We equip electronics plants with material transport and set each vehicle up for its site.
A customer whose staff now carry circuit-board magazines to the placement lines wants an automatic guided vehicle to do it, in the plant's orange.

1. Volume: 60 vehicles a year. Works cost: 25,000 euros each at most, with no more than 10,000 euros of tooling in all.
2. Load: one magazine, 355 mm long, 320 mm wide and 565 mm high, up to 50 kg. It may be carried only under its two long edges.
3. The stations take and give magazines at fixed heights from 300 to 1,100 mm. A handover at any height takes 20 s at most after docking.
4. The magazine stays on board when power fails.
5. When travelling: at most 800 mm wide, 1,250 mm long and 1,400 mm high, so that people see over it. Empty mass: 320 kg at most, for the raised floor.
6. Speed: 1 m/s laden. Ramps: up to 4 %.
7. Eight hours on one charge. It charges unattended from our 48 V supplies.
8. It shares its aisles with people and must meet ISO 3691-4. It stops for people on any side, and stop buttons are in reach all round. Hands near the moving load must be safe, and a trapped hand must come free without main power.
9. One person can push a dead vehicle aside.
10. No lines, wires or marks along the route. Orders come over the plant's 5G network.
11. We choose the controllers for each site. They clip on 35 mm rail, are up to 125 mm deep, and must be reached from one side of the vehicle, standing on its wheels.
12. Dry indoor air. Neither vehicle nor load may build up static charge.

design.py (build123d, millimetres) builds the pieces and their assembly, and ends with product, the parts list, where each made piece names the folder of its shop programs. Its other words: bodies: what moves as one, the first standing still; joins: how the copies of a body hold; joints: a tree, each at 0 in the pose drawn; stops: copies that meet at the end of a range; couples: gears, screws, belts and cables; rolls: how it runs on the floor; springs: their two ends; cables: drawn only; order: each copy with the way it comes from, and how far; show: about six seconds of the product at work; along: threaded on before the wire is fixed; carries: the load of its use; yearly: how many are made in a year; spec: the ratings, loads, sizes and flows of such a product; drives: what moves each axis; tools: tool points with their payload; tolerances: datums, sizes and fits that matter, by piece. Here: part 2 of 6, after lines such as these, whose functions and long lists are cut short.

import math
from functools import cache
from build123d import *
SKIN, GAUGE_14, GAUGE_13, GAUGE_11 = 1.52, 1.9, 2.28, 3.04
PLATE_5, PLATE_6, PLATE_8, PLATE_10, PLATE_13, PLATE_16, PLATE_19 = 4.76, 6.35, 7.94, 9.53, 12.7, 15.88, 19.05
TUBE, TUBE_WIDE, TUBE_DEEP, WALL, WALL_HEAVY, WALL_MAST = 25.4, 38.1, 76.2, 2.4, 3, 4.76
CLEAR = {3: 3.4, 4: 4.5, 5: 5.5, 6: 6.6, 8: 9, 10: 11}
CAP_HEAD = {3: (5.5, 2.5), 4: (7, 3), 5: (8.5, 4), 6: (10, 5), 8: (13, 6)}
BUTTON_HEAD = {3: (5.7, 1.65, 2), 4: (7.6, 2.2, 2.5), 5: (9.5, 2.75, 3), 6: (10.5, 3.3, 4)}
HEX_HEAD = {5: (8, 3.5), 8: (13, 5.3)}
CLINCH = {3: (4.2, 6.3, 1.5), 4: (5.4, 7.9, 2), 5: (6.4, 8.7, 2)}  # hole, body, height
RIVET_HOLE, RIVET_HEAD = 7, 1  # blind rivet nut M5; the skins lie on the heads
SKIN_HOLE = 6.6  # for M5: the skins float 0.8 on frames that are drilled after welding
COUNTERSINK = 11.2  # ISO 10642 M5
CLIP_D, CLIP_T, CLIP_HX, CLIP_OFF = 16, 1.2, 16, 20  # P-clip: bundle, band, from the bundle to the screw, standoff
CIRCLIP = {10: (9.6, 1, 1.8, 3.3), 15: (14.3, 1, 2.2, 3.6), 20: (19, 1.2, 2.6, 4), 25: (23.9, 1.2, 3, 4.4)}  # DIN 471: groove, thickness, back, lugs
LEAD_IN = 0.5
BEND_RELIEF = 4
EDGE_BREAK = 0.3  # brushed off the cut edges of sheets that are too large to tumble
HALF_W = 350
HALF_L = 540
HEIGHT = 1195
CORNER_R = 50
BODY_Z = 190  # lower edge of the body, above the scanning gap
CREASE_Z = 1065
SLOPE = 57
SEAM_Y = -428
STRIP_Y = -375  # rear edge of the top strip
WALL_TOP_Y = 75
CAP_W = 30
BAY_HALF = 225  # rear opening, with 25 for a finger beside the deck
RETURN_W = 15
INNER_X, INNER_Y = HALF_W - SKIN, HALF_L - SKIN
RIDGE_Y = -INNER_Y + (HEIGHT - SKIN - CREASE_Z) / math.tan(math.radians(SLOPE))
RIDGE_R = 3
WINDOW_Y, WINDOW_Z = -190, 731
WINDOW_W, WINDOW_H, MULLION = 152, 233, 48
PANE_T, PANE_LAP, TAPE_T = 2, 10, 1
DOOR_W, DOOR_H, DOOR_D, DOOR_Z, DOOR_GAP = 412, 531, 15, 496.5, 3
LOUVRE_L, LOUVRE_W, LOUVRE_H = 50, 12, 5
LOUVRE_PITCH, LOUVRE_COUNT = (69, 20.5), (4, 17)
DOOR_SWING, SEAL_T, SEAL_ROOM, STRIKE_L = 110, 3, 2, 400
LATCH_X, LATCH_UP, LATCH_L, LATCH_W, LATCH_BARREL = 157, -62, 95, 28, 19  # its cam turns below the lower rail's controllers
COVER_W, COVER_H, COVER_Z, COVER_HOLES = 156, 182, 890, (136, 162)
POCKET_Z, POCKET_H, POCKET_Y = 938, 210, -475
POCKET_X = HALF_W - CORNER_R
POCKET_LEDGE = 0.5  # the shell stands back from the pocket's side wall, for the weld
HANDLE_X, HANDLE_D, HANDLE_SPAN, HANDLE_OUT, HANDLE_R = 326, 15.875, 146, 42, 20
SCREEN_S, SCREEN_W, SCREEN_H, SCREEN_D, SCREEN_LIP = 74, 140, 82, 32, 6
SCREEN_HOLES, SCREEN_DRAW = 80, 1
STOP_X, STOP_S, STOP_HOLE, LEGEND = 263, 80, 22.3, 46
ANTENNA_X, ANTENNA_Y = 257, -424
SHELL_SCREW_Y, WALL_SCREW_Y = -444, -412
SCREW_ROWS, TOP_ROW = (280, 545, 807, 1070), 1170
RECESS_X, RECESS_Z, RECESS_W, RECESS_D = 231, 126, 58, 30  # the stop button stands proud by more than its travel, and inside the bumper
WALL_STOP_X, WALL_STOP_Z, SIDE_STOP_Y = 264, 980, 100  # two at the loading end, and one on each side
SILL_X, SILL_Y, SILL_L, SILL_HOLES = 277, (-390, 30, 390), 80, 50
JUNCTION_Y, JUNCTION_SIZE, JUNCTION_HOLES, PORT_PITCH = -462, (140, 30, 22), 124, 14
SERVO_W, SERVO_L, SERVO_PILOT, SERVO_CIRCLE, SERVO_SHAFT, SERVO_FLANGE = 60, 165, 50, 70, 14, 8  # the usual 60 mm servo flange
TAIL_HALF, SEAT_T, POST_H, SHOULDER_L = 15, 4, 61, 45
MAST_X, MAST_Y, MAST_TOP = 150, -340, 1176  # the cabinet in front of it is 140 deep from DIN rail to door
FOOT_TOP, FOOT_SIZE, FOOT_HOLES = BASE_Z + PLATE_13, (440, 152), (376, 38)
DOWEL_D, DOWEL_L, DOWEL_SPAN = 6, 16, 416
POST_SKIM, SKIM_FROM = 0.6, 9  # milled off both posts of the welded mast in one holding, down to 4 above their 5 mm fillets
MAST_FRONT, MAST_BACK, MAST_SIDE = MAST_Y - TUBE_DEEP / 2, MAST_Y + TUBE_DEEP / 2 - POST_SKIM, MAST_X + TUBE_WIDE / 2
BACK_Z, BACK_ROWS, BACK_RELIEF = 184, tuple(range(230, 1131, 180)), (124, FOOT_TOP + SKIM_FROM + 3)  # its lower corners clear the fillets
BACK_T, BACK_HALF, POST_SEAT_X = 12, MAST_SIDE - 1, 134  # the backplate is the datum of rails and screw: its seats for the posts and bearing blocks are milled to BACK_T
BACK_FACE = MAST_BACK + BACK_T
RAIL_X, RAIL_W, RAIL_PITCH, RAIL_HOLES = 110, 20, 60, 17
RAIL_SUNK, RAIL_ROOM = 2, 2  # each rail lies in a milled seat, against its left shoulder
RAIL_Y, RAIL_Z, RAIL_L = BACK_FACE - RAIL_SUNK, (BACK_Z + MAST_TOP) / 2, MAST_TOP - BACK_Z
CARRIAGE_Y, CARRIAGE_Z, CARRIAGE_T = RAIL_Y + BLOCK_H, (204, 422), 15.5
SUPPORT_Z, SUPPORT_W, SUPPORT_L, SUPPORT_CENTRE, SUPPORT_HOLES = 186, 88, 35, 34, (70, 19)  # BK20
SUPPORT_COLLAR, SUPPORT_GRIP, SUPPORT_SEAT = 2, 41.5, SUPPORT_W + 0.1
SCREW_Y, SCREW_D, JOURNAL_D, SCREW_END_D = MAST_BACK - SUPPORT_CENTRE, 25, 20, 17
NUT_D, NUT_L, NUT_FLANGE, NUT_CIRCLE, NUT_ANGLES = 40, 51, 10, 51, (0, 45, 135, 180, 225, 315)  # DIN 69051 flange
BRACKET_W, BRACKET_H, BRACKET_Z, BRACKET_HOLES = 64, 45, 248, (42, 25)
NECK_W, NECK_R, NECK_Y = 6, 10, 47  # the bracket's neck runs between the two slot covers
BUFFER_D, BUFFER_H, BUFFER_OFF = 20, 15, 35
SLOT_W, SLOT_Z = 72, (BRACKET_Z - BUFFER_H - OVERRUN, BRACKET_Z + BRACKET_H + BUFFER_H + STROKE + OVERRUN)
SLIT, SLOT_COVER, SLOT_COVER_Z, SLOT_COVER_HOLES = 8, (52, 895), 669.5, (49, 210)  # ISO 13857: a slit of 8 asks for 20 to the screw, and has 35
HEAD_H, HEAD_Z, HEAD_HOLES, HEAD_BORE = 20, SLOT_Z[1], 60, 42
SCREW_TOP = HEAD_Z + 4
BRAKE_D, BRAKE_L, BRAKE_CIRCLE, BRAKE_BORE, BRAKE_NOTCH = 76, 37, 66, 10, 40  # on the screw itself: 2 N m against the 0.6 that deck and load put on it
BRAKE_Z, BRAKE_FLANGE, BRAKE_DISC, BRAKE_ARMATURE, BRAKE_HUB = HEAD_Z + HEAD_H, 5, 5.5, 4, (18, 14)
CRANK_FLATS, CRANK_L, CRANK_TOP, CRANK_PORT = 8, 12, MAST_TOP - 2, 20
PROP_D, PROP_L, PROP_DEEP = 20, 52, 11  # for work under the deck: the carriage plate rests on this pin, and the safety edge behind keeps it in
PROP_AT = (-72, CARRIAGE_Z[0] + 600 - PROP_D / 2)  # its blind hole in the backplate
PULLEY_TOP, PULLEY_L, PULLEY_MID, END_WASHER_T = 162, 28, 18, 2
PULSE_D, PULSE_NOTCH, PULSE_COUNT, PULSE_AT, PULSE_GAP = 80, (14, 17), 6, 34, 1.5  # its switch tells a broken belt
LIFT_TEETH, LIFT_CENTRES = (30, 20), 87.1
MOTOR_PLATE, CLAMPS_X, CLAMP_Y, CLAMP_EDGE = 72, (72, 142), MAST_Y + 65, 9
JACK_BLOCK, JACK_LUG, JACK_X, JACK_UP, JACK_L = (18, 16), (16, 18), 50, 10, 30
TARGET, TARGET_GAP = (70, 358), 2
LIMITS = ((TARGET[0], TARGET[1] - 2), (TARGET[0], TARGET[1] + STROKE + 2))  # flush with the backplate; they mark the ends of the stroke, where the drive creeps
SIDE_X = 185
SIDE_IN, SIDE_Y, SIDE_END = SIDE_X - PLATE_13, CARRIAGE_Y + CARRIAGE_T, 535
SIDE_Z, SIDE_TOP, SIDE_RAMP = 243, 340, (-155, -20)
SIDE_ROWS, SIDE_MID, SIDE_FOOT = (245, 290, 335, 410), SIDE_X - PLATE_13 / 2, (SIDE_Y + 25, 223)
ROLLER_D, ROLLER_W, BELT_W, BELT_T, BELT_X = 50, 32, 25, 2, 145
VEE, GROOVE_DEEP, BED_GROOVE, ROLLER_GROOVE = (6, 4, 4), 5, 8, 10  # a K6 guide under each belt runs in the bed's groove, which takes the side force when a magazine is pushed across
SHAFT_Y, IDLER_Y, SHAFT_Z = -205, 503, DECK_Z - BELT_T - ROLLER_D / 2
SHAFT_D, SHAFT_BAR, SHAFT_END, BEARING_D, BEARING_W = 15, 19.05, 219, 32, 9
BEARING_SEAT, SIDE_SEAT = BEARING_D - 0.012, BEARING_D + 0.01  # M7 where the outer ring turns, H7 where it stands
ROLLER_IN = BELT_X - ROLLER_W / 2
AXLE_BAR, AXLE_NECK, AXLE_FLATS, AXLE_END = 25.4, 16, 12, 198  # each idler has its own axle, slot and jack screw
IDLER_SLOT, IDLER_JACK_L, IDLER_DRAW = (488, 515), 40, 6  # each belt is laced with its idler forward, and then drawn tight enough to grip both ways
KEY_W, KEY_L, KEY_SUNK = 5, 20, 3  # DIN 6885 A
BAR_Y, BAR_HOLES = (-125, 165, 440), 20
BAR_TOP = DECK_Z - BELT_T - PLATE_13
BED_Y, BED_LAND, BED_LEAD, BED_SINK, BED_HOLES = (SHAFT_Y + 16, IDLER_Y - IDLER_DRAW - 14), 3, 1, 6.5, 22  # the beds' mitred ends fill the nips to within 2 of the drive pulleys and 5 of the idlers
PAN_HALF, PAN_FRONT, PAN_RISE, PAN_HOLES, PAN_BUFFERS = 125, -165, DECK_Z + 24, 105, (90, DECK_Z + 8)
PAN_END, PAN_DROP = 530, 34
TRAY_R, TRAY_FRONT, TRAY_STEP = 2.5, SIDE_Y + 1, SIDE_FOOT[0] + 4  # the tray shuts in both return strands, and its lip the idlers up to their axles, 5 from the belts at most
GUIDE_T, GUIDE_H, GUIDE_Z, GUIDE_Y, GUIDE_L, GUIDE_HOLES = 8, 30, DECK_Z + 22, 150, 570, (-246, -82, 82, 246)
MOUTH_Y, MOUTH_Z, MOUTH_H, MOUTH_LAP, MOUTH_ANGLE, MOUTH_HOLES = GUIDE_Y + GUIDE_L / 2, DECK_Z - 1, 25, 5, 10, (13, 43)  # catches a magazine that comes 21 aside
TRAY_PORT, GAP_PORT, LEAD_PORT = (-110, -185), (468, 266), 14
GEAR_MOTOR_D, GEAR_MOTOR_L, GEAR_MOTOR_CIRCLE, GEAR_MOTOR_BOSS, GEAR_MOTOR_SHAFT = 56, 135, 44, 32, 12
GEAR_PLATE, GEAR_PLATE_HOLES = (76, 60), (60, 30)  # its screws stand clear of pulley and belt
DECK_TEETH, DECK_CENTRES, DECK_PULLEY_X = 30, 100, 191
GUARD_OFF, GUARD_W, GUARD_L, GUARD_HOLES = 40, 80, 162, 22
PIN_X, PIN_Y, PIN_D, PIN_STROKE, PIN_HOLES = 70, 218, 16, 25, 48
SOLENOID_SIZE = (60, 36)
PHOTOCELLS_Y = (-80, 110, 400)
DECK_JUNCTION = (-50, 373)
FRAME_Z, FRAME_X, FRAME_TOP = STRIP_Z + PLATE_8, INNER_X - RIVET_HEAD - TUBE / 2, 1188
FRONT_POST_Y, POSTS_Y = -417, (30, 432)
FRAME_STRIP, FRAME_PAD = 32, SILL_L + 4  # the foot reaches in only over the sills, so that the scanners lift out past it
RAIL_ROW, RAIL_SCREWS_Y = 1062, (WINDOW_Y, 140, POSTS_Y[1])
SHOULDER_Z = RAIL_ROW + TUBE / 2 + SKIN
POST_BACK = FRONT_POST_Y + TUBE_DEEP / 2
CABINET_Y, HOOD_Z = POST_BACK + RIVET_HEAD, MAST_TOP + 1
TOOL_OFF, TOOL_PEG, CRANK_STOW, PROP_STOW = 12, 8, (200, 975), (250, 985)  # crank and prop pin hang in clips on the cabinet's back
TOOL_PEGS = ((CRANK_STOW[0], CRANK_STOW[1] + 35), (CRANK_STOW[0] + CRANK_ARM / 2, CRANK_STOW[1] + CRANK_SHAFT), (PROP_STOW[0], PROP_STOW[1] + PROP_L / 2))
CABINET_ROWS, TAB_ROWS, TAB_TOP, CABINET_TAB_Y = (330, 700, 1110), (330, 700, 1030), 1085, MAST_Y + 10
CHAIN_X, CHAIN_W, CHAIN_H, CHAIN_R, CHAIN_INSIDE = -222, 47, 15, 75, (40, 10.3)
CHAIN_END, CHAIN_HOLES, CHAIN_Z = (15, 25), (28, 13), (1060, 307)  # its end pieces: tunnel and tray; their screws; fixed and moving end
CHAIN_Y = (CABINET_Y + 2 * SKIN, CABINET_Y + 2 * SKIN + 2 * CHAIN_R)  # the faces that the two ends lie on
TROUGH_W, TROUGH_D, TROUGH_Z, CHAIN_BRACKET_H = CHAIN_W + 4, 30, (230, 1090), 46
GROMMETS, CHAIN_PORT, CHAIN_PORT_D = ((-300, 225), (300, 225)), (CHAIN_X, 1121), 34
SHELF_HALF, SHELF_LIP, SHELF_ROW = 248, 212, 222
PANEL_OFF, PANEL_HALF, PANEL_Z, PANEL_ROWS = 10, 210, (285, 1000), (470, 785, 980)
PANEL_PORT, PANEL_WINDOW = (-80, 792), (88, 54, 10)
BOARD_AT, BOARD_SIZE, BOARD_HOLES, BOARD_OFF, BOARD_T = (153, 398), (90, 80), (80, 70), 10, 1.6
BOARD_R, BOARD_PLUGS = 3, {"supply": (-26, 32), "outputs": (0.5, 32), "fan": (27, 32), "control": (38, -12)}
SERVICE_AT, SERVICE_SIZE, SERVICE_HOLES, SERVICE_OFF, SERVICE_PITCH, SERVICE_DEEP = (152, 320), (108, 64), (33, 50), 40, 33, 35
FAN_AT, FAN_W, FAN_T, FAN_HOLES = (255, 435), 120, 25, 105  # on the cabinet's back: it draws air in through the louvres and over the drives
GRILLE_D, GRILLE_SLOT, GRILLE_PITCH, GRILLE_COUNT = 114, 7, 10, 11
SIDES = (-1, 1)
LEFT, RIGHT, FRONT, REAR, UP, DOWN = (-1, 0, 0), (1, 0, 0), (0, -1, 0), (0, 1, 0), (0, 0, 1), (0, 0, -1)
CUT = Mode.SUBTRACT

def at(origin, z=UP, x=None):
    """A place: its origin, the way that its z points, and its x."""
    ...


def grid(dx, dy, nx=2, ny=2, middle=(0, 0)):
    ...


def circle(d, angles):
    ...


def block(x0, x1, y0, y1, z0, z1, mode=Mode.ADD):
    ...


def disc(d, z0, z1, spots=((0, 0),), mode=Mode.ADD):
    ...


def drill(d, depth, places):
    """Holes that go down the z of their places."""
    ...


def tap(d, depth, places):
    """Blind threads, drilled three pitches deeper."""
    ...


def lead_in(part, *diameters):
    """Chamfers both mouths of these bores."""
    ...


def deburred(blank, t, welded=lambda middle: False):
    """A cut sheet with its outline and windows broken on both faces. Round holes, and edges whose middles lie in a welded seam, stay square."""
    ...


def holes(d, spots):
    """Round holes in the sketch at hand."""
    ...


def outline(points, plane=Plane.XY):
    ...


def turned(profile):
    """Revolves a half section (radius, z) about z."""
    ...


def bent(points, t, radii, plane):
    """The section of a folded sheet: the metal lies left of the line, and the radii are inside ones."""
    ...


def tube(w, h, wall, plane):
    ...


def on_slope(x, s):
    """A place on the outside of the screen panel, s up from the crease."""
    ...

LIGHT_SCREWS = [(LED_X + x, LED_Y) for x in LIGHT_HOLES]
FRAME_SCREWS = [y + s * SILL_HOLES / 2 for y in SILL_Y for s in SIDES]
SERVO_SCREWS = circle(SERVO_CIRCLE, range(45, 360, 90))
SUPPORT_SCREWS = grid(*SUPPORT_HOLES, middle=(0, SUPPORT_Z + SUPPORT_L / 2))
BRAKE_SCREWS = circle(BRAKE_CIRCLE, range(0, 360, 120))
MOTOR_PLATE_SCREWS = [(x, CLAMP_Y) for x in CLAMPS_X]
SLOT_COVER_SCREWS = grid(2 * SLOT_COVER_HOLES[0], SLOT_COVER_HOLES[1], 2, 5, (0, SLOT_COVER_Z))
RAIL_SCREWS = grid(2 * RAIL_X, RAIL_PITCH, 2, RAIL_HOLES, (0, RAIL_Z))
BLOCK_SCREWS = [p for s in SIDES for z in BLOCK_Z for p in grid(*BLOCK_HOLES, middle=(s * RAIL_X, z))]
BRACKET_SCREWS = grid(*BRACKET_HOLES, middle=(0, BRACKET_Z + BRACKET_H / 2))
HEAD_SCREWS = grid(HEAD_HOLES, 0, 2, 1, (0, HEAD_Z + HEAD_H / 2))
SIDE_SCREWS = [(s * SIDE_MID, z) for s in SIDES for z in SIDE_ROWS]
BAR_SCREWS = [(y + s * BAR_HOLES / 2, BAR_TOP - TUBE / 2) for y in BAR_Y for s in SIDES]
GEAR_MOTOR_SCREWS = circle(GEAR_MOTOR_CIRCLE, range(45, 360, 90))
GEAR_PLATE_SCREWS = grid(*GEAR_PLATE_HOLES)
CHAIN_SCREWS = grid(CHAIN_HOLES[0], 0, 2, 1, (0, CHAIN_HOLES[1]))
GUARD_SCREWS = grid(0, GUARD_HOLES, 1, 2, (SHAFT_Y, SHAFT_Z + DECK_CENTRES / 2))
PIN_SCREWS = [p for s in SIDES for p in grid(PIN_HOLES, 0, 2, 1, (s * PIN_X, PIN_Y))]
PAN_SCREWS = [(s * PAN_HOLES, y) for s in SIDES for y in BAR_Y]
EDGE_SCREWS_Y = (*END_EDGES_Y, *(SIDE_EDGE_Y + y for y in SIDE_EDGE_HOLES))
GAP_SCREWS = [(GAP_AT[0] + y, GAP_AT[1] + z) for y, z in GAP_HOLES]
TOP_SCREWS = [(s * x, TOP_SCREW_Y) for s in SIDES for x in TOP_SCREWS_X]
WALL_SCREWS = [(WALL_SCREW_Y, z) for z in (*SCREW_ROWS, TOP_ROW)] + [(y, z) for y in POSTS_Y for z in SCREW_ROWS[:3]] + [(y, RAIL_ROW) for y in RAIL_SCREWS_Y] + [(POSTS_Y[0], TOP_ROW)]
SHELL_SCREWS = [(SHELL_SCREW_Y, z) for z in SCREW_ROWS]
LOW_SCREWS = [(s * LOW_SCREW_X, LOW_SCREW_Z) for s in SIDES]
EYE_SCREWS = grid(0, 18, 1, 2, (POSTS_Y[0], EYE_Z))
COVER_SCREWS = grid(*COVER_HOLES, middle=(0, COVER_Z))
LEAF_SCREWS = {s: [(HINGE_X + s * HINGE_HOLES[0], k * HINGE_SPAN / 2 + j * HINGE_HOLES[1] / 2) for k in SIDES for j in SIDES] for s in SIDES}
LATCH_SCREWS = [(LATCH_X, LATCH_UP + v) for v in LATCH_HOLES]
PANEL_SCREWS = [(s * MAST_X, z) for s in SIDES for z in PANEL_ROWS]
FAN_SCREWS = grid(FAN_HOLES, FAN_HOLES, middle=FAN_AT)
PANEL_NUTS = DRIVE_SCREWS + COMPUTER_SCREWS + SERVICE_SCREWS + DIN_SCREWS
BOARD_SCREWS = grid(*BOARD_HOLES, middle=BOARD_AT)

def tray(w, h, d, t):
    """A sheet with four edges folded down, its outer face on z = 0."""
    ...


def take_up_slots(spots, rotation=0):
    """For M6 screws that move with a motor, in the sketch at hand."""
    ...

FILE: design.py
@cache
def make_mast_post():
    face = MAST_BACK - MAST_Y
    with BuildPart() as post:
        extrude(tube(TUBE_WIDE, TUBE_DEEP, WALL_MAST, Plane.XY), amount=MAST_TOP - FOOT_TOP)
        block(-TUBE_WIDE, TUBE_WIDE, face, TUBE_DEEP, SKIM_FROM, MAST_TOP, CUT)
        drill(5, 10, [at((0, face, z - FOOT_TOP), REAR) for z in BACK_ROWS])
        drill(5, 10, [at((0, -TUBE_DEEP / 2, z - FOOT_TOP), FRONT) for z in (SHELF_ROW, *PANEL_ROWS)])
        drill(5, TUBE_WIDE, [at((TUBE_WIDE / 2, CABINET_TAB_Y - MAST_Y, z - FOOT_TOP), RIGHT) for z in TAB_ROWS])
    return post.part


RAIL_SEATS = [(s * RAIL_X - RAIL_W / 2, s * RAIL_X + RAIL_W / 2 + RAIL_ROOM) for s in SIDES]
BACK_SEATS = [(-BACK_HALF - 2, -POST_SEAT_X), (-SUPPORT_SEAT / 2, SUPPORT_SEAT / 2), (POST_SEAT_X, BACK_HALF + 2)]


@cache
def backplate_blank():
    with BuildPart() as plate:
        with BuildSketch():
            with Locations((0, RAIL_Z)):
                RectangleRounded(2 * BACK_HALF, RAIL_L, 5)
            with Locations((0, sum(SLOT_Z) / 2)):
                RectangleRounded(SLOT_W, SLOT_Z[1] - SLOT_Z[0], 8, mode=CUT)
            with Locations((0, MAST_TOP)):
                RectangleRounded(BRAKE_NOTCH, 2 * (MAST_TOP - BRAKE_Z + 1), 1, mode=CUT)  # clears the brake, and shows its air gap
            with Locations(*[(s * BACK_HALF, BACK_Z) for s in SIDES]):
                RectangleRounded(2 * (BACK_HALF - BACK_RELIEF[0]), 2 * (BACK_RELIEF[1] - BACK_Z), 3, mode=CUT)
        extrude(amount=PLATE_13)
    return plate.part


@cache
def make_lift_backplate():
    with BuildPart() as plate:
        add(deburred(backplate_blank(), PLATE_13))
        for seats, z0, z1 in ((RAIL_SEATS, 0, RAIL_SUNK), (BACK_SEATS, BACK_T, PLATE_13)):
            for x0, x1 in seats:
                block(x0, x1, BACK_Z, MAST_TOP, z0, z1, CUT)
        disc(5, 0, PLATE_13, RAIL_SCREWS, CUT)
        disc(CLEAR[5], 0, PLATE_13, [(s * MAST_X, z) for s in SIDES for z in BACK_ROWS], CUT)
        disc(CLEAR[6], 0, PLATE_13, HEAD_SCREWS, CUT)
        disc(8, 0, PLATE_13, SUPPORT_SCREWS, CUT)
        disc(4, 0, PLATE_13, SLOT_COVER_SCREWS, CUT)
        disc(12, 0, PLATE_13, LIMITS, CUT)  # M12 x 1
        disc(PROP_D + 0.2, 0, PROP_DEEP, [PROP_AT], CUT)
    return plate.part


@cache
def make_prop_pin():
    with BuildPart() as pin:
        disc(PROP_D, 0, PROP_L)
        chamfer(pin.edges().filter_by(GeomType.CIRCLE), 1)
    return pin.part


@cache
def make_slot_cover():
    with BuildPart() as cover:
        with BuildSketch():
            with Locations((SLIT / 2, 0)):
                RectangleRounded(*SLOT_COVER, 3, align=(Align.MIN, Align.CENTER))
            holes(CLEAR[4], [(x, z - SLOT_COVER_Z) for x, z in SLOT_COVER_SCREWS if x > 0])
        extrude(amount=SKIN)
    return cover.part


@cache
def make_lift_motor_plate():
    """Its tail lies under the rear edge of the mast foot, where its screws are reached from the bay."""
    clamps = [(x - LIFT_CENTRES, y - SCREW_Y) for x, y in MOTOR_PLATE_SCREWS]
    half, (right, row) = MOTOR_PLATE / 2, clamps[1]
    with BuildPart() as plate:
        with BuildSketch() as flat:
            Polygon((-half, -half), (half, -half), (right + CLAMP_EDGE, half), (right + CLAMP_EDGE, row + CLAMP_EDGE), (-half, row + CLAMP_EDGE), align=None)
            fillet(flat.vertices(), 6)
            holes(SERVO_PILOT + 0.4, [(0, 0)])
            holes(5, SERVO_SCREWS)
            holes(6, clamps)
        extrude(amount=PLATE_6)
    return plate.part


@cache
def make_jack_block():
    with BuildPart() as slider:
        with BuildSketch():
            RectangleRounded(*JACK_BLOCK, 1)
            holes(CLEAR[6], [(0, 0)])
        extrude(amount=PLATE_16)
    return slider.part


@cache
def make_jack_lug():
    with BuildPart() as lug:
        with BuildSketch():
            Rectangle(*JACK_LUG, align=(Align.CENTER, Align.MIN))
            holes(5, [(0, JACK_UP)])
        extrude(amount=-PLATE_10)
    return lug.part


@cache
def make_pulse_wheel():
    with BuildPart() as wheel:
        with BuildSketch():
            Circle(PULSE_D / 2)
            with PolarLocations(PULSE_D / 2, PULSE_COUNT):
                RectangleRounded(2 * PULSE_NOTCH[0], PULSE_NOTCH[1], 2, mode=CUT)
            holes(SCREW_END_D + 0.2, [(0, 0)])
            Rectangle(SCREW_END_D / 2 + 2.3, KEY_W + 0.2, align=(Align.MIN, Align.CENTER), mode=CUT)
        extrude(amount=GAUGE_11)
    return wheel.part


BRACKET_REACH = CARRIAGE_Y - SCREW_Y


@cache
def make_nut_bracket():
    with BuildPart() as bracket:
        block(-BRACKET_W / 2, BRACKET_W / 2, -BRACKET_W / 2 + 3, BRACKET_REACH, 0, BRACKET_H)
        with BuildSketch():
            with Locations(*grid(BRACKET_W + NECK_W, 0, 2, 1, (0, NECK_Y))):
                SlotOverall(BRACKET_W, 2 * NECK_R)
        extrude(amount=BRACKET_H, mode=CUT)
        drill(NUT_D + 0.5, BRACKET_H, [(0, 0, BRACKET_H)])
        lead_in(bracket, NUT_D + 0.5)
        tap(6, 17, [at((x, y, 0), DOWN) for x, y in circle(NUT_CIRCLE, NUT_ANGLES)])
        tap(6, 12, [at((0, BUFFER_OFF, 0), DOWN), at((0, BUFFER_OFF, BRACKET_H))])
        drill(6, BRACKET_REACH - NECK_Y, [at((x, BRACKET_REACH, z - BRACKET_Z), REAR) for x, z in BRACKET_SCREWS])
    return bracket.part


HEAD_FRONT, HEAD_LIP, HEAD_DEPTH = BRAKE_D / 2 + 1, 37, HEAD_Z + HEAD_H - SCREW_TOP + 0.5


@cache
def make_head_block():
    with BuildPart() as head:
        block(-SUPPORT_W / 2, SUPPORT_W / 2, -HEAD_FRONT, SUPPORT_CENTRE, 0, HEAD_H)
        drill(HEAD_LIP, HEAD_H, [(0, 0, HEAD_H)])
        drill(HEAD_BORE, HEAD_DEPTH, [(0, 0, HEAD_H)])  # the outer ring floats
        chamfer(head.edges().filter_by(GeomType.CIRCLE).sort_by(Axis.Z)[-1], LEAD_IN)
        tap(6, 15, [at((x, SUPPORT_CENTRE, HEAD_H / 2), REAR) for x, _ in HEAD_SCREWS])
        tap(4, 10, [(x, y, HEAD_H) for x, y in BRAKE_SCREWS])
    return head.part


SINK = 5


def carriage_blank(t):
    with BuildPart() as plate:
        block(-SIDE_X, SIDE_X, *CARRIAGE_Z, CARRIAGE_T - t, CARRIAGE_T)
    return plate.part


@cache
def make_carriage_plate():
    """Blocks and nut bracket lie on its one milled face."""
    with BuildPart() as plate:
        add(carriage_blank(CARRIAGE_T))
        top = lambda spots: [(-x, z, CARRIAGE_T) for x, z in spots]
        drill(CLEAR[5], CARRIAGE_T, top(BLOCK_SCREWS))
        drill(10, SINK, top(BLOCK_SCREWS))
        drill(CLEAR[6], CARRIAGE_T, top(BRACKET_SCREWS + SIDE_SCREWS))
        drill(4, CARRIAGE_T, top(grid(JUNCTION_HOLES, 0, 2, 1, DECK_JUNCTION)))
        drill(8, CARRIAGE_T, top([TARGET]))
    return plate.part


# ---------------------------------------------------------------- Conveyor deck

@cache
def make_conveyor_side():
    motor = (SHAFT_Y, SHAFT_Z + DECK_CENTRES)
    with BuildPart() as side:
        with BuildSketch() as flat:
            Polygon((SIDE_Y, SIDE_FOOT[1]), SIDE_FOOT, (SIDE_FOOT[0], SIDE_Z), (SIDE_END, SIDE_Z), (SIDE_END, MOUTH_Z), (MOUTH_Y, MOUTH_Z), (MOUTH_Y, SIDE_TOP), (SIDE_RAMP[1], SIDE_TOP),
                    (SIDE_RAMP[0], CARRIAGE_Z[1]), (SIDE_Y, CARRIAGE_Z[1]), align=None)
            fillet([v for v in flat.vertices() if v.X > SIDE_Y + 1 and v.Y > MOUTH_Z + 1], 15)
            fillet(flat.vertices().group_by(Axis.X)[-1].sort_by(Axis.Y)[0], 2 * TRAY_R)
            holes(SIDE_SEAT, [(SHAFT_Y, SHAFT_Z)])
            holes(GEAR_MOTOR_BOSS + 2, [motor])
            holes(CLEAR[6], BAR_SCREWS)
            take_up_slots(grid(*GEAR_PLATE_HOLES, middle=motor), 90)
            holes(5, [(GUIDE_Y + y, GUIDE_Z) for y in GUIDE_HOLES])
            holes(4, GUARD_SCREWS)
            holes(3, GAP_SCREWS)
            holes(LEAD_PORT, [GAP_PORT])
            with Locations((sum(IDLER_SLOT) / 2, SHAFT_Z)):
                RectangleRounded(IDLER_SLOT[1] - IDLER_SLOT[0], AXLE_FLATS + 0.3, 1, mode=CUT)
        extrude(amount=PLATE_13 / 2, both=True)
        lead_in(side, SIDE_SEAT)
        tap(6, 16, [at((SIDE_Y, z, 0), LEFT) for z in SIDE_ROWS])
        tap(5, 16.5, [at((MOUTH_Y + y, MOUTH_Z, 0), REAR) for y in MOUTH_HOLES])
        tap(4, 8, [at((y, SIDE_Z if y > TRAY_STEP else SIDE_FOOT[1], 0), FRONT) for y in EDGE_SCREWS_Y])
        drill(CLEAR[5], SIDE_END - IDLER_SLOT[1], [at((SIDE_END, SHAFT_Z, 0), RIGHT)])
    return side.part


@cache
def make_gear_motor_plate():
    with BuildPart() as plate:
        with BuildSketch():
            RectangleRounded(*GEAR_PLATE, 6)
            holes(GEAR_MOTOR_BOSS + 0.2, [(0, 0)])
            holes(6, GEAR_PLATE_SCREWS)
        extrude(amount=PLATE_6)
        with Locations(*[(x, y, PLATE_6) for x, y in GEAR_MOTOR_SCREWS]):
            CounterSinkHole(CLEAR[5] / 2, COUNTERSINK / 2, counter_sink_angle=90)
    return plate.part


@cache
def make_cross_bar():
    with BuildPart() as bar:
        Box(2 * SIDE_IN, TUBE_WIDE, TUBE)
        tap(6, 14, [at((s * SIDE_IN, k * BAR_HOLES / 2, 0), (s, 0, 0)) for s in SIDES for k in SIDES])
        tap(5, 12, [(s * x, 0, TUBE / 2) for s in SIDES for x in (PAN_HOLES, BELT_X - BED_HOLES / 2, BELT_X + BED_HOLES / 2)])
        tap(4, 9, [at((CLIP_HX, 0, -TUBE / 2), DOWN)])
    return bar.part


BED_SCREWS = [(s * BED_HOLES / 2, y) for s in SIDES for y in BAR_Y]


@cache
def make_slider_bed():
    end = [(PLATE_13 - BED_LAND, 0), (0, PLATE_13 - BED_LAND), (0, PLATE_13 - BED_LEAD), (BED_LEAD, PLATE_13)]
    with BuildPart() as bed:
        extrude(outline([(BED_Y[1] - y, z) for y, z in end] + [(BED_Y[0] + y, z) for y, z in end[::-1]], Plane.YZ), amount=TUBE_WIDE / 2, both=True)
        block(-BED_GROOVE / 2, BED_GROOVE / 2, *BED_Y, PLATE_13 - GROOVE_DEEP, PLATE_13, CUT)
        drill(CLEAR[5], PLATE_13, [(x, y, PLATE_13) for x, y in BED_SCREWS])
        drill(10, BED_SINK, [(x, y, PLATE_13) for x, y in BED_SCREWS])
    return bed.part


SHAFT_SEAT, AXLE_SEAT = SHAFT_D + 0.012, SHAFT_D - 0.01  # m5 where the inner ring turns, g6 where it stands
BEARING_X = SIDE_X + 2 - BEARING_W  # inner face of the flanged bearing
SHAFT_GROOVE, SHAFT_SHORT = SIDE_X + 2.4, 191
SHAFT_KEYS = (-BELT_X, BELT_X, DECK_PULLEY_X + PULLEY_L / 2)
IDLER_GROOVE, AXLE_SHOULDER, AXLE_RELIEF = ROLLER_IN - 1.2, ROLLER_IN + ROLLER_W, (7.6, 3.15)
AXLE_START, AXLE_COLLAR, AXLE_STUD = IDLER_GROOVE - 1.5, AXLE_SHOULDER + 1.5, SIDE_X - 0.5


def journal(seat, groove, end):
    """The end of a conveyor shaft: shoulder, seat and circlip groove."""
    r, g = seat / 2, CIRCLIP[SHAFT_D][0] / 2
    return [(SHAFT_BAR / 2, ROLLER_IN), (r, ROLLER_IN), (r, groove), (g, groove), (g, groove + 1.1), (r, groove + 1.1), (r, end - 0.5), (r - 0.5, end), (0, end)]


@cache
def make_drive_shaft():
    with BuildPart() as shaft:
        turned([(r, -z) for r, z in journal(SHAFT_SEAT, SHAFT_GROOVE, SHAFT_SHORT)[::-1]] + journal(SHAFT_SEAT, SHAFT_GROOVE, SHAFT_END))
        with BuildSketch(Plane.YZ.offset(SHAFT_D / 2 - KEY_SUNK)):
            with Locations(*[(0, z) for z in SHAFT_KEYS]):
                SlotOverall(KEY_L, KEY_W, rotation=90)
        extrude(amount=KEY_W, mode=CUT)
    return shaft.part


@cache
def make_idler_axle():
    """Its flats slide in the conveyor side, the jack screw draws it back, and a nut clamps it."""
    r, g, relief = AXLE_SEAT / 2, CIRCLIP[SHAFT_D][0] / 2, AXLE_STUD + AXLE_RELIEF[1]
    with BuildPart() as axle:
        turned([(0, AXLE_START), (r - 0.5, AXLE_START), (r, AXLE_START + 0.5), (r, IDLER_GROOVE), (g, IDLER_GROOVE), (g, IDLER_GROOVE + 1.1), (r, IDLER_GROOVE + 1.1), (r, AXLE_SHOULDER),
                (SHAFT_BAR / 2, AXLE_SHOULDER), (SHAFT_BAR / 2, AXLE_COLLAR), (AXLE_BAR / 2, AXLE_COLLAR), (AXLE_BAR / 2, SIDE_IN), (AXLE_NECK / 2, SIDE_IN), (AXLE_NECK / 2, AXLE_STUD),
                (AXLE_RELIEF[0] / 2, AXLE_STUD), (AXLE_RELIEF[0] / 2, relief), (5, relief), (5, AXLE_END - 1), (4, AXLE_END), (0, AXLE_END)])
        for s in SIDES:
            block(s * AXLE_FLATS / 2, s * AXLE_NECK, -AXLE_NECK, AXLE_NECK, SIDE_IN, AXLE_STUD, CUT)
        drill(5, AXLE_NECK, [at((0, AXLE_NECK / 2, SIDE_MID), REAR)])
    return axle.part


ROLLER_LAND, ROLLER_ROOT = (ROLLER_W - ROLLER_GROOVE) / 2, ROLLER_D - 2 * GROOVE_DEEP
ROLLER_TREAD = [(ROLLER_D / 2, 0), (ROLLER_D / 2, ROLLER_LAND), (ROLLER_ROOT / 2, ROLLER_LAND), (ROLLER_ROOT / 2, ROLLER_W - ROLLER_LAND), (ROLLER_D / 2, ROLLER_W - ROLLER_LAND), (ROLLER_D / 2, ROLLER_W)]
HUB_D, HUB_L, HUB_BORE = 18.5, BEARING_X - ROLLER_IN - 0.5, SHAFT_D + 0.03  # the nose faces the bearing's inner ring alone, and the keyway runs open through it
HUB_NECK, HUB_KEYWAY = 28, SHAFT_D / 2 + 2.3


@cache
def make_drive_pulley():
    with BuildPart() as pulley:
        turned([(HUB_BORE / 2, 0.5), (HUB_BORE / 2 + 0.5, 0), *ROLLER_TREAD, (HUB_NECK / 2, ROLLER_W), (HUB_NECK / 2, HUB_L - 2), (HUB_D / 2, HUB_L - 2), (HUB_D / 2, HUB_L), (HUB_BORE / 2, HUB_L)])
        block(0, HUB_KEYWAY, -KEY_W / 2, KEY_W / 2, 0, HUB_L, CUT)
    return pulley.part


IDLER_WEB = 28


@cache
def make_idler_pulley():
    b = BEARING_SEAT / 2
    with BuildPart() as pulley:
        turned([(b + 0.5, 0), *ROLLER_TREAD, (b + 0.5, ROLLER_W), (b, ROLLER_W - 0.5), (b, ROLLER_W - BEARING_W), (IDLER_WEB / 2, ROLLER_W - BEARING_W), (IDLER_WEB / 2, BEARING_W), (b, BEARING_W), (b, 0.5)])
    return pulley.part


@cache
def make_deck_pan():
    t = GAUGE_11
    with BuildPart() as pan:
        extrude(bent([(PAN_FRONT - t, PAN_RISE - BAR_TOP), (PAN_FRONT - t, 0), (PAN_END, 0), (PAN_END, -PAN_DROP)], t, 4, Plane.YZ), amount=PAN_HALF, both=True)
        top = lambda spots: [(x, y, t) for x, y in spots]
        drill(CLEAR[5], t, top(PAN_SCREWS))
        drill(CLEAR[4], t, top(PIN_SCREWS))
        drill(PIN_D + 10.4, t, top([(s * PIN_X, PIN_Y) for s in SIDES]))
        drill(18.4, t, top([(0, y) for y in PHOTOCELLS_Y]))
        drill(CLEAR[6], t, [at((s * PAN_BUFFERS[0], PAN_FRONT, PAN_BUFFERS[1] - BAR_TOP), REAR) for s in SIDES])
    return pan.part


@cache
def deck_tray_blank():
    t = GAUGE_14
    with BuildPart() as sheet:
        extrude(bent([(SIDE_END, SHAFT_Z), (SIDE_END, SIDE_Z), (TRAY_STEP, SIDE_Z), (TRAY_STEP, SIDE_FOOT[1]), (TRAY_FRONT, SIDE_FOOT[1])], t, TRAY_R, Plane.YZ), amount=SIDE_X, both=True)
        for s in SIDES:  # the lip stands between the conveyor sides
            block(s * (SIDE_IN - 1), s * SIDE_X, SIDE_END - TRAY_R - 1, SIDE_END + t, SIDE_Z - t, SHAFT_Z, CUT)
        with BuildSketch(Plane.XY.offset(SIDE_Z)):
            with Locations(*[(s * PIN_X, PIN_Y) for s in SIDES]):
                RectangleRounded(SOLENOID_SIZE[0] + 4, SOLENOID_SIZE[1] + 4, 6)
            with Locations(*[(0, y) for y in BAR_Y[:2]]):  # for the cable clips
                RectangleRounded(CLIP_D, CLIP_D, 2)
            with Locations(TRAY_PORT):
                Circle(LEAD_PORT / 2)
            with Locations(*[(s * SIDE_MID, y) for s in SIDES for y in EDGE_SCREWS_Y]):
                Circle(CLEAR[4] / 2)
        extrude(amount=SIDE_FOOT[1] - t - SIDE_Z, mode=CUT)
    return sheet.part


@cache
def make_deck_tray():
    return deburred(deck_tray_blank(), GAUGE_14)

@cache
def make_load_guide():
    with BuildPart() as guide:
        block(-GUIDE_L / 2, GUIDE_L / 2, -GUIDE_H / 2, GUIDE_H / 2, 0, GUIDE_T)
        with Locations(*[(x, 0, GUIDE_T) for x in GUIDE_HOLES]):
            CounterSinkHole(CLEAR[5] / 2, COUNTERSINK / 2, counter_sink_angle=90)
    return guide.part


MOUTH_L, MOUTH_W = SIDE_END - MOUTH_Y, GUIDE_T + PLATE_13 + MOUTH_LAP
MOUTH_SCREWS = [(x, GUIDE_T + PLATE_13 / 2) for x in MOUTH_HOLES]


@cache
def make_guide_mouth():
    with BuildPart() as mouth:
        with BuildSketch():
            Polygon((0, 0), (MOUTH_L, MOUTH_L * math.tan(math.radians(MOUTH_ANGLE))), (MOUTH_L, MOUTH_W), (0, MOUTH_W), align=None)
            holes(CLEAR[5], MOUTH_SCREWS)
        extrude(amount=MOUTH_H / 2, both=True)
    return mouth.part


@cache
def make_chain_bracket():
    t, row = GAUGE_11, SHAFT_Z + DECK_CENTRES / 2
    with BuildPart() as bracket:
        plan = [(CHAIN_X - TROUGH_W / 2, CHAIN_Y[1] - t), (-SIDE_X, CHAIN_Y[1] - t), (-SIDE_X, SHAFT_Y + 10)]
        extrude(bent(plan, t, t, Plane.XY.offset(row)), amount=CHAIN_BRACKET_H / 2, both=True)
        drill(CLEAR[4], t, [at((-SIDE_X, y, z), RIGHT) for y, z in GUARD_SCREWS])
        drill(CLINCH[4][0], t, [at((CHAIN_X + x, CHAIN_Y[1], CHAIN_Z[1] + z), REAR) for x, z in CHAIN_SCREWS])
    return bracket.part


@cache
def make_belt_guard():
    with BuildPart() as guard:
        tray(GUARD_W, GUARD_L, GUARD_OFF, SKIN)
        drill(CLEAR[4], SKIN, grid(0, GUARD_HOLES, 1, 2))
    return guard.part


# ---------------------------------------------------------------- Side frames and cabinet

FRAME_FRONT, FRAME_END = FRONT_POST_Y - TUBE_DEEP / 2, POSTS_Y[1] + TUBE / 2


@cache
def make_frame_foot():
    with BuildPart() as foot:
        with BuildSketch() as flat:
            inner, outer = SILL_X - TUBE_WIDE / 2, FRAME_X + TUBE / 2
            with Locations((outer - FRAME_STRIP / 2, (FRAME_FRONT + FRAME_END + 5) / 2)):
                Rectangle(FRAME_STRIP, FRAME_END + 5 - FRAME_FRONT)
            with Locations(*[((inner + outer) / 2, y) for y in SILL_Y]):
                Rectangle(outer - inner, FRAME_PAD)
            fillet(flat.vertices(), 3)
            holes(CLEAR[8], [(SILL_X, y) for y in FRAME_SCREWS])
        extrude(amount=PLATE_8 / 2, both=True)
    return foot.part


@cache
def make_front_post():
    with BuildPart() as post:
        extrude(tube(TUBE, TUBE_DEEP, WALL, Plane.XY), amount=FRAME_TOP - FRAME_Z)
        spots = SHELL_SCREWS + [(y, z) for y, z in WALL_SCREWS if y == WALL_SCREW_Y]
        drill(RIVET_HOLE, TUBE, [at((TUBE / 2, y - FRONT_POST_Y, z - FRAME_Z), RIGHT) for y, z in spots])
        drill(RIVET_HOLE, 10, [at((0, TUBE_DEEP / 2, z - FRAME_Z), REAR) for z in CABINET_ROWS])
    return post.part


POST_L, STUB_Z = RAIL_ROW - TUBE / 2 - FRAME_Z, RAIL_ROW + TUBE / 2


@cache
def make_side_post():
    with BuildPart() as post:
        extrude(tube(TUBE, TUBE, WALL, Plane.XY), amount=POST_L)
        drill(RIVET_HOLE, TUBE, [at((TUBE / 2, 0, z - FRAME_Z), RIGHT) for z in SCREW_ROWS[:3]])
    return post.part


@cache
def make_side_rail():
    with BuildPart() as rail:
        extrude(tube(TUBE, TUBE, WALL, Plane.XZ), amount=FRAME_END - POST_BACK, dir=REAR)
        drill(RIVET_HOLE, TUBE, [at((TUBE / 2, y - POST_BACK, 0), RIGHT) for y in RAIL_SCREWS_Y])
    return rail.part


@cache
def make_top_post():
    with BuildPart() as post:
        extrude(tube(TUBE, TUBE, WALL_HEAVY, Plane.XY), amount=FRAME_TOP - STUB_Z)
        drill(RIVET_HOLE, TUBE, [at((TUBE / 2, 0, TOP_ROW - STUB_Z), RIGHT)])
        drill(3, TUBE, [at((TUBE / 2, 0, z - STUB_Z), RIGHT) for _, z in EYE_SCREWS])
    return post.part


@cache
def cabinet_back_blank():
    t, face, half = SKIN, CABINET_Y + SKIN, FRAME_X - TUBE / 2 - 1
    top, hood, low = HEIGHT - SKIN, HOOD_Z, FRAME_Z + 6
    with BuildPart() as back:
        with BuildSketch(Plane.XZ.offset(-face)):
            with Locations((0, low)):
                Rectangle(2 * (INNER_X - 3), top - 2 * t - low, align=(Align.CENTER, Align.MIN))
                Rectangle(2 * (MAST_SIDE + 2 * t), 2 * (hood + 2 * t - low), mode=CUT)
            for s in SIDES:  # bend reliefs at the ends of top flange, tabs and hood
                with Locations((s * (half + BEND_RELIEF / 2), top - 2 * t), (s * (MAST_SIDE + 2 * t), TAB_TOP + BEND_RELIEF / 2)):
                    Circle(BEND_RELIEF / 2, mode=CUT)
                with Locations((s * (MAST_SIDE + t - 1), hood + 2 * t)):
                    Circle(t + 1, mode=CUT)
            with Locations(*[(s * INNER_X, RAIL_ROW) for s in SIDES]):
                RectangleRounded(2 * TUBE + 14, TUBE + 14, 3, mode=CUT)
            for _, v in grid(0, GRILLE_PITCH, 1, GRILLE_COUNT):
                with Locations((FAN_AT[0], FAN_AT[1] + v)):
                    SlotOverall(round(math.sqrt(GRILLE_D ** 2 - 4 * v ** 2)), GRILLE_SLOT, mode=CUT)
            holes(SKIN_HOLE, [(s * FRAME_X, z) for s in SIDES for z in CABINET_ROWS])
            holes(20, GROMMETS)
            holes(TOOL_PEG, TOOL_PEGS)
            holes(CHAIN_PORT_D, [CHAIN_PORT])
            holes(CLINCH[4][0], FAN_SCREWS + [(CHAIN_X + x, CHAIN_Z[0] + z) for x, z in CHAIN_SCREWS])
        extrude(amount=t)
        extrude(bent([(face, top - 5), (face, top), (face - 32, top)], t, t, Plane.YZ), amount=half, both=True)
        extrude(bent([(CABINET_Y, hood + 5), (CABINET_Y, hood), (BACK_FACE, hood)], t, t, Plane.YZ), amount=MAST_SIDE - 2, both=True)
        for s in SIDES:
            tab = [(s * MAST_SIDE, CABINET_TAB_Y + 12), (s * MAST_SIDE, CABINET_Y), (s * (MAST_SIDE + 6), CABINET_Y)]
            extrude(bent(tab[::s], t, t, Plane.XY.offset(low)), amount=TAB_TOP - low, dir=UP)
            drill(CLEAR[5], t, [at((s * (MAST_SIDE + t), CABINET_TAB_Y, z), (s, 0, 0)) for z in TAB_ROWS])
        drill(CLINCH[5][0], t, [(x, y, top) for x, y in TOP_SCREWS])
        drill(CRANK_PORT, t, [(0, SCREW_Y, hood + t)])
    return back.part


@cache
def make_cabinet_back():
    return deburred(cabinet_back_blank(), SKIN)


@cache
def make_chain_trough():
    half = TROUGH_W / 2
    with BuildPart() as trough:
        extrude(bent([(half, TROUGH_D), (half, 0), (-half, 0), (-half, TROUGH_D)], SKIN, SKIN, Plane.XY.offset(TROUGH_Z[0])), amount=TROUGH_Z[1] - TROUGH_Z[0], dir=UP)
        drill(CLEAR[4], SKIN, [at((x, 0, CHAIN_Z[0] + z), REAR) for x, z in CHAIN_SCREWS])
    return trough.part


@cache
def make_cabinet_shelf():
    t = GAUGE_13
    with BuildPart() as shelf:
        extrude(bent([(-INNER_Y, SHELF_LIP), (-INNER_Y, BODY_Z), (MAST_FRONT, BODY_Z), (MAST_FRONT, SHELF_ROW + 10)], t, t, Plane.YZ), amount=SHELF_HALF, both=True)
        for s in SIDES:  # the rear lip is as wide as the mast
            block(s * MAST_SIDE, s * SHELF_HALF, MAST_FRONT - 2 * t - 1, MAST_FRONT, BODY_Z, SHELF_ROW + 10, CUT)
        drill(9, t, [(x, y, BODY_Z + t) for x, y in LIGHT_SCREWS])  # for the key
        drill(CLINCH[5][0], t, [at((x, -INNER_Y, z), FRONT) for x, z in LOW_SCREWS])
        drill(CLEAR[5], t, [at((s * MAST_X, MAST_FRONT, SHELF_ROW), REAR) for s in SIDES])
    return shelf.part


@cache
def make_electrical_panel():
    with BuildPart() as panel:
        with BuildSketch():
            with Locations((0, sum(PANEL_Z) / 2)):
                RectangleRounded(2 * PANEL_HALF, PANEL_Z[1] - PANEL_Z[0], 8)
            with Locations(PANEL_PORT):
                RectangleRounded(*PANEL_WINDOW, mode=CUT)
            holes(CLEAR[5], PANEL_SCREWS)
            holes(CLINCH[4][0], PANEL_NUTS)
            holes(CLINCH[3][0], BOARD_SCREWS)
        extrude(amount=-GAUGE_13)
    return panel.part


@cache
def make_service_plate():
    """Carries the brake release switch, the sounder and the service socket, behind the door."""
    with BuildPart() as plate:
        with BuildSketch():
            RectangleRounded(*SERVICE_SIZE, 5)
            holes(STOP_HOLE, grid(SERVICE_PITCH, 0, 3, 1))
            holes(CLEAR[4], grid(*SERVICE_HOLES))
        extrude(amount=GAUGE_14)
    return plate.part


@cache
def make_output_board():
    with BuildPart() as board:
        with BuildSketch():
            RectangleRounded(*BOARD_SIZE, BOARD_R)
            holes(3.2, grid(*BOARD_HOLES))
        extrude(amount=BOARD_T)
    return board.part


# ---------------------------------------------------------------- Body

def front_room(back):
    """The room inside the front skin, as far as y = back."""
    with BuildPart() as room:
        with BuildSketch(Plane.YZ) as side:
            Polygon((-INNER_Y, BODY_Z), (back, BODY_Z), (back, HEIGHT - SKIN), (RIDGE_Y, HEIGHT - SKIN), (-INNER_Y, CREASE_Z), align=None)
            fillet(side.vertices().group_by(Axis.Y)[-1].sort_by(Axis.X)[0], RIDGE_R)
        extrude(amount=HALF_W, both=True)
        with BuildSketch():
            RectangleRounded(2 * INNER_X, 2 * INNER_Y, CORNER_R - SKIN)
        extrude(amount=HEIGHT, mode=Mode.INTERSECT)
    return room.part


@cache
def front_shell_blank():
    walls = [f for f in front_room(SEAM_Y - 0.25).faces() if abs(f.normal_at().Z) < 0.01 and f.normal_at().Y < 0.5]
    with BuildPart() as shell:
        add(Solid.thicken(Shell(walls), SKIN))
        with BuildSketch(Plane.XZ.offset(HALF_L)):
            with Locations((0, DOOR_Z)):
                RectangleRounded(DOOR_W + 2 * DOOR_GAP, DOOR_H + 2 * DOOR_GAP, 3)
            with Locations((0, COVER_Z)):
                RectangleRounded(COVER_HOLES[0] - 20, COVER_HOLES[1] - 20, 8)
            for d, spots in ((CLINCH[4][0], COVER_SCREWS), (CLEAR[4], [(x, DOOR_Z + v) for x, v in LEAF_SCREWS[-1]]), (SKIN_HOLE, LOW_SCREWS)):
                with Locations(*spots):
                    Circle(d / 2)
        extrude(amount=-SKIN, mode=CUT)
        for s in SIDES:
            block(s * (POCKET_X - POCKET_LEDGE), s * (HALF_W + 1), -HALF_L - 1, POCKET_Y, POCKET_Z - POCKET_H / 2, POCKET_Z + POCKET_H / 2, CUT)
            drill(SKIN_HOLE, SKIN, [at((s * HALF_W, SHELL_SCREW_Y, z), (s, 0, 0)) for z in SCREW_ROWS])
    return shell.part


@cache
def make_front_shell():
    return deburred(front_shell_blank(), SKIN, lambda p: p.Z > CREASE_Z - SKIN and p.Y < SEAM_Y - 1 and front_room(SEAM_Y).is_inside(p, 0.01))


@cache
def screen_panel_blank():
    roof = [f for f in front_room(STRIP_Y).faces() if f.normal_at().Z > 0.1]
    with BuildPart() as panel:
        add(Solid.thicken(Shell(roof), SKIN))
        with BuildSketch(Plane(on_slope(0, SCREEN_S))):
            RectangleRounded(SCREEN_W - 2 * SCREEN_LIP + 1, SCREEN_H - 2 * SCREEN_LIP + 1, 1)
        extrude(amount=-SKIN, mode=CUT)
        drill(STOP_HOLE, SKIN, [on_slope(STOP_X, STOP_S)])
        drill(18.4, SKIN, [(s * ANTENNA_X, ANTENNA_Y, HEIGHT) for s in SIDES])
        drill(SKIN_HOLE, SKIN, [(x, y, HEIGHT) for x, y in TOP_SCREWS])
    return panel.part


@cache
def make_screen_panel():
    return deburred(screen_panel_blank(), SKIN, lambda p: p.Y < SEAM_Y and front_shell_blank().is_inside(p, 0.01))


@cache
def make_handle_pocket():
    t, wide, deep, half = SKIN, INNER_X - POCKET_X, POCKET_Y + INNER_Y, POCKET_H / 2
    with BuildPart() as pocket:
        extrude(bent([(-deep, half), (0, half), (0, -half), (-deep, -half)], t, t, Plane.YZ.offset(t)), amount=wide - t, dir=RIGHT)
        with BuildSketch():
            with Locations((0, wide - deep)):
                Circle(wide)
                Rectangle(2 * wide, deep, align=(Align.CENTER, Align.MIN))
        extrude(amount=POCKET_H, both=True, mode=Mode.INTERSECT)
        extrude(bent([(0, -deep), (0, 0), (10, 0)], t, t, Plane.XY), amount=half - t, both=True)
        drill(CLEAR[6], t, [at((HANDLE_X - POCKET_X, 0, s * HANDLE_SPAN / 2), FRONT) for s in SIDES])
    return pocket.part


@cache
def make_handle():
    with BuildPart() as handle:
        with BuildLine(Plane.XZ) as path:
            FilletPolyline((-HANDLE_SPAN / 2, 0), (-HANDLE_SPAN / 2, HANDLE_OUT), (HANDLE_SPAN / 2, HANDLE_OUT), (HANDLE_SPAN / 2, 0), radius=HANDLE_R)
        with BuildSketch():
            with Locations((-HANDLE_SPAN / 2, 0)):
                Circle(HANDLE_D / 2)
        sweep(path=path.wire())
        tap(6, 12, [at((s * HANDLE_SPAN / 2, 0, 0), DOWN) for s in SIDES])
    return handle.part


@cache
def make_handle_backing():
    with BuildPart() as strip:
        with BuildSketch():
            RectangleRounded(30, HANDLE_SPAN + 34, 4)
            holes(CLEAR[6], grid(0, HANDLE_SPAN, 1, 2))
        extrude(amount=PLATE_5)
    return strip.part


@cache
def door_tray():
    with BuildPart() as door:
        tray(DOOR_W, DOOR_H, DOOR_D, SKIN)
        drill(CLEAR[4], SKIN, LEAF_SCREWS[1] + LATCH_SCREWS)
        drill(LATCH_BARREL + 0.4, SKIN, [(LATCH_X, LATCH_UP)])
    return door.part


LOUVRES = grid(*LOUVRE_PITCH, *LOUVRE_COUNT)


@cache
def make_door():
    a, b, h = LOUVRE_L / 2, LOUVRE_W / 2, LOUVRE_H
    with BuildPart() as hood:
        extrude(outline([(-b, -SKIN), (b, -SKIN), (b, 0), (-b, h)], Plane.YZ), amount=a, both=True)
        extrude(outline([(-a, -SKIN), (a, -SKIN), (a, 0), (a - h, h), (h - a, h), (-a, 0)], Plane.XZ), amount=b, both=True, mode=Mode.INTERSECT)
    with BuildPart() as louvre:
        add(hood.part)
        chamfer([e for e in louvre.edges().group_by(Axis.Y)[0] if e.center().Z > 0], EDGE_BREAK)  # the lip
    with BuildPart() as door:
        add(deburred(door_tray(), SKIN))
        with Locations(*LOUVRES):
            add(louvre.part)
        with Locations(*[(x, y, -SKIN) for x, y in LOUVRES]):
            add(hood.part, mode=CUT)
    return door.part


@cache
def make_door_strike():
    edge, deep = DOOR_W / 2 + DOOR_GAP + 1, DOOR_D + SEAL_ROOM
    with BuildPart() as strike:
        extrude(bent([(edge - 17, deep), (edge, deep), (edge, SKIN), (edge + 22, SKIN)], SKIN, SKIN, Plane.XY), amount=STRIKE_L / 2, both=True)
    return strike.part


@cache
def make_hinge_backing():
    """Spreads a push on the open door along the whole edge of the sheet."""
    with BuildPart() as strip:
        with BuildSketch():
            with Locations((5.5, 0)):
                RectangleRounded(32, DOOR_H - 10, 4, align=(Align.MAX, Align.CENTER))
            holes(CLEAR[4], [(0, v) for _, v in LEAF_SCREWS[1]])
        extrude(amount=PLATE_10)
    return strip.part


@cache
def make_service_cover():
    with BuildPart() as cover:
        with BuildSketch():
            RectangleRounded(COVER_W, COVER_H, 6)
            holes(CLEAR[4], grid(*COVER_HOLES))
        extrude(amount=SKIN)
    return cover.part


@cache
def make_screen_clamp():
    half, back = SCREEN_W / 2 + 2, -SCREEN_D - SCREEN_DRAW - SKIN  # the screws spring its back down onto the screen, and its legs press on the panel with 70 N
    with BuildPart() as clamp:
        extrude(bent([(-half, -SKIN), (-half, back), (half, back), (half, -SKIN)], SKIN, SKIN, Plane.XZ), amount=15, both=True)
        drill(CLEAR[4], SKIN, [(s * SCREEN_HOLES / 2, 0, back + SKIN) for s in SIDES])
    return clamp.part


SHOULDER_Y = WALL_TOP_Y + (HEIGHT - SHOULDER_Z) / math.tan(math.radians(SLOPE))
WINDOWS = grid(WINDOW_W + MULLION, WINDOW_H + MULLION, middle=(WINDOW_Y, WINDOW_Z))
CAP_R = 3


@cache
def right_wall_blank():
    plan = [(HALF_W, SEAM_Y + 0.25), (HALF_W, HALF_L), (BAY_HALF, HALF_L), (BAY_HALF, HALF_L - RETURN_W)]
    with BuildPart() as wall:
        extrude(bent(plan, SKIN, (CORNER_R - SKIN, SKIN), Plane.XY.offset(BODY_Z)), amount=HEIGHT - BODY_Z, dir=UP)
        with BuildSketch(Plane.YZ) as side:
            Polygon((-HALF_L, 0), (HALF_L + 1, 0), (HALF_L + 1, SHOULDER_Z), (SHOULDER_Y, SHOULDER_Z), (WALL_TOP_Y, HEIGHT), (-HALF_L, HEIGHT), align=None)
            fillet([v for v in side.vertices() if abs(v.X - WALL_TOP_Y) < 0.01], CAP_R + SKIN)
            fillet([v for v in side.vertices() if abs(v.X - SHOULDER_Y) < 0.01], CAP_R)
            with Locations(*WINDOWS):
                RectangleRounded(WINDOW_W, WINDOW_H, 5, mode=CUT)
            with Locations((SIDE_STOP_Y, WALL_STOP_Z)):
                RectangleRounded(RECESS_W, RECESS_W, 8, mode=CUT)
            holes(SKIN_HOLE, WALL_SCREWS)
        extrude(amount=HALF_W + 1, mode=Mode.INTERSECT)
        with BuildSketch(Plane.XZ.offset(-HALF_L)):
            with Locations((WALL_STOP_X, WALL_STOP_Z)):
                RectangleRounded(RECESS_W, RECESS_W, 8)
        extrude(amount=SKIN, mode=CUT)
    return wall.part


@cache
def make_right_wall():
    return deburred(right_wall_blank(), SKIN)


@cache
def left_wall_blank():
    with BuildPart() as wall:
        add(right_wall_blank())
        mirror(about=Plane.YZ, mode=Mode.REPLACE)
    return wall.part


@cache
def make_left_wall():
    return deburred(left_wall_blank(), SKIN)


@cache
def right_wall_cap_blank():
    run = [(INNER_Y, SHOULDER_Z), (SHOULDER_Y, SHOULDER_Z), (WALL_TOP_Y, HEIGHT), (STRIP_Y + 0.5, HEIGHT)]
    with BuildPart() as cap:
        extrude(bent(run, SKIN, CAP_R, Plane.YZ), amount=INNER_X, dir=RIGHT)
        with BuildSketch():
            RectangleRounded(2 * INNER_X, 2 * INNER_Y, CORNER_R - SKIN)
            RectangleRounded(2 * (INNER_X - CAP_W), 2 * (HALF_L - CAP_W), CORNER_R + 30, mode=CUT)
            Rectangle(2 * (BAY_HALF + 2 * SKIN), 2 * HALF_L, mode=CUT)
        extrude(amount=HEIGHT, mode=Mode.INTERSECT)
    return cap.part


@cache
def make_right_wall_cap():
    return deburred(right_wall_cap_blank(), SKIN)


@cache
def left_wall_cap_blank():
    with BuildPart() as cap:
        add(right_wall_cap_blank())
        mirror(about=Plane.YZ, mode=Mode.REPLACE)
    return cap.part


@cache
def make_left_wall_cap():
    return deburred(left_wall_cap_blank(), SKIN)


PANE = (2 * (WINDOW_W + PANE_LAP) + MULLION, 2 * (WINDOW_H + PANE_LAP) + MULLION)


@cache
def make_window_pane():
    with BuildPart() as pane:
        with BuildSketch():
            RectangleRounded(*PANE, 8)
        extrude(amount=PANE_T)
    return pane.part


# ---------------------------------------------------------------- Bought fasteners

def hexagon(flats, z0, z1, mode=Mode.ADD):
    with BuildSketch(Plane.XY.offset(z0)) as six:
        RegularPolygon(flats / 2, 6, major_radius=False)
    extrude(six.sketch, amount=z1 - z0, mode=mode)


def slab(w, h, r, z0, z1, middle=(0, 0), mode=Mode.ADD):
    with BuildSketch(Plane.XY.offset(z0)) as face:
        with Locations(middle):
            RectangleRounded(w, h, r)
    extrude(face.sketch, amount=z1 - z0, mode=mode)


def shank(d, length):
    return [(0, -length), (0.39 * d, -length), (d / 2, 0.11 * d - length)]


@cache
def make_cap_screw(d, length):
    head, key = CAP_HEAD[d]
    with BuildPart() as screw:
        turned([*shank(d, length), (d / 2, 0), (head / 2, 0), (head / 2, 0.9 * d), (head / 2 - 0.1 * d, d), (0, d)])
        hexagon(key, 0.45 * d, d, CUT)
    return screw.part


@cache
def make_button_screw(d, length):
    head, high, key = BUTTON_HEAD[d]
    with BuildPart() as screw:
        turned([*shank(d, length), (d / 2, 0), (head / 2, 0), (head / 2, 0.15 * high), (0.42 * head, 0.55 * high), (0.22 * head, high), (0, high)])
        hexagon(key, 0.3 * high, high, CUT)
    return screw.part


@cache
def make_hex_screw(d, length):
    flats, high = HEX_HEAD[d]
    with BuildPart() as screw:
        turned([*shank(d, length), (d / 2, 0), (0, 0)])
        hexagon(flats, 0, high)
    return screw.part


@cache
def make_countersunk_screw(length):
    with BuildPart() as screw:
        turned([*shank(5, length), (2.5, -3.1), (COUNTERSINK / 2, 0), (0, 0)])
        hexagon(3, -2.2, 0, CUT)
    return screw.part


@cache
def make_set_screw(length):
    with BuildPart() as screw:
        turned([*shank(5, length), (2.5, 0), (0, 0)])
        hexagon(2.5, -2.3, 0, CUT)
    return screw.part


@cache
def make_mast_dowel():
    with BuildPart() as dowel:
        disc(DOWEL_D, 0, DOWEL_L)
        chamfer(dowel.edges().filter_by(GeomType.CIRCLE), LEAD_IN)
    return dowel.part


@cache
def make_shoulder_screw():
    with BuildPart() as screw:
        turned([*shank(8, SHOULDER_L + 13), (4, -SHOULDER_L), (5, -SHOULDER_L), (5, 0), (8, 0), (8, 7), (0, 7)])
        hexagon(5, 3, 7, CUT)
    return screw.part


@cache
def make_nut(d, flats, high):
    with BuildPart() as nut:
        hexagon(flats, 0, high)
        disc(d, 0, high, mode=CUT)
    return nut.part


@cache
def make_ring(bore, outside, high):
    with BuildPart() as ring:
        disc(outside, 0, high)
        disc(bore, 0, high, mode=CUT)
    return ring.part


@cache
def make_clinch_nut(d):
    hole, body, high = CLINCH[d]
    with BuildPart() as nut:
        turned([(d / 2, -0.9), (hole / 2, -0.9), (hole / 2, 0), (body / 2, 0), (body / 2, high), (d / 2, high)])
    return nut.part


@cache
def make_rivet_nut():  # drawn before it is set, and without its knurl
    with BuildPart() as nut:
        turned([(2.8, RIVET_HEAD), (5, RIVET_HEAD), (5, 0), (3.45, 0), (3.45, -11.6), (3.05, -12), (2.5, -12), (2.5, -6.5), (2.8, -6.5)])
    return nut.part
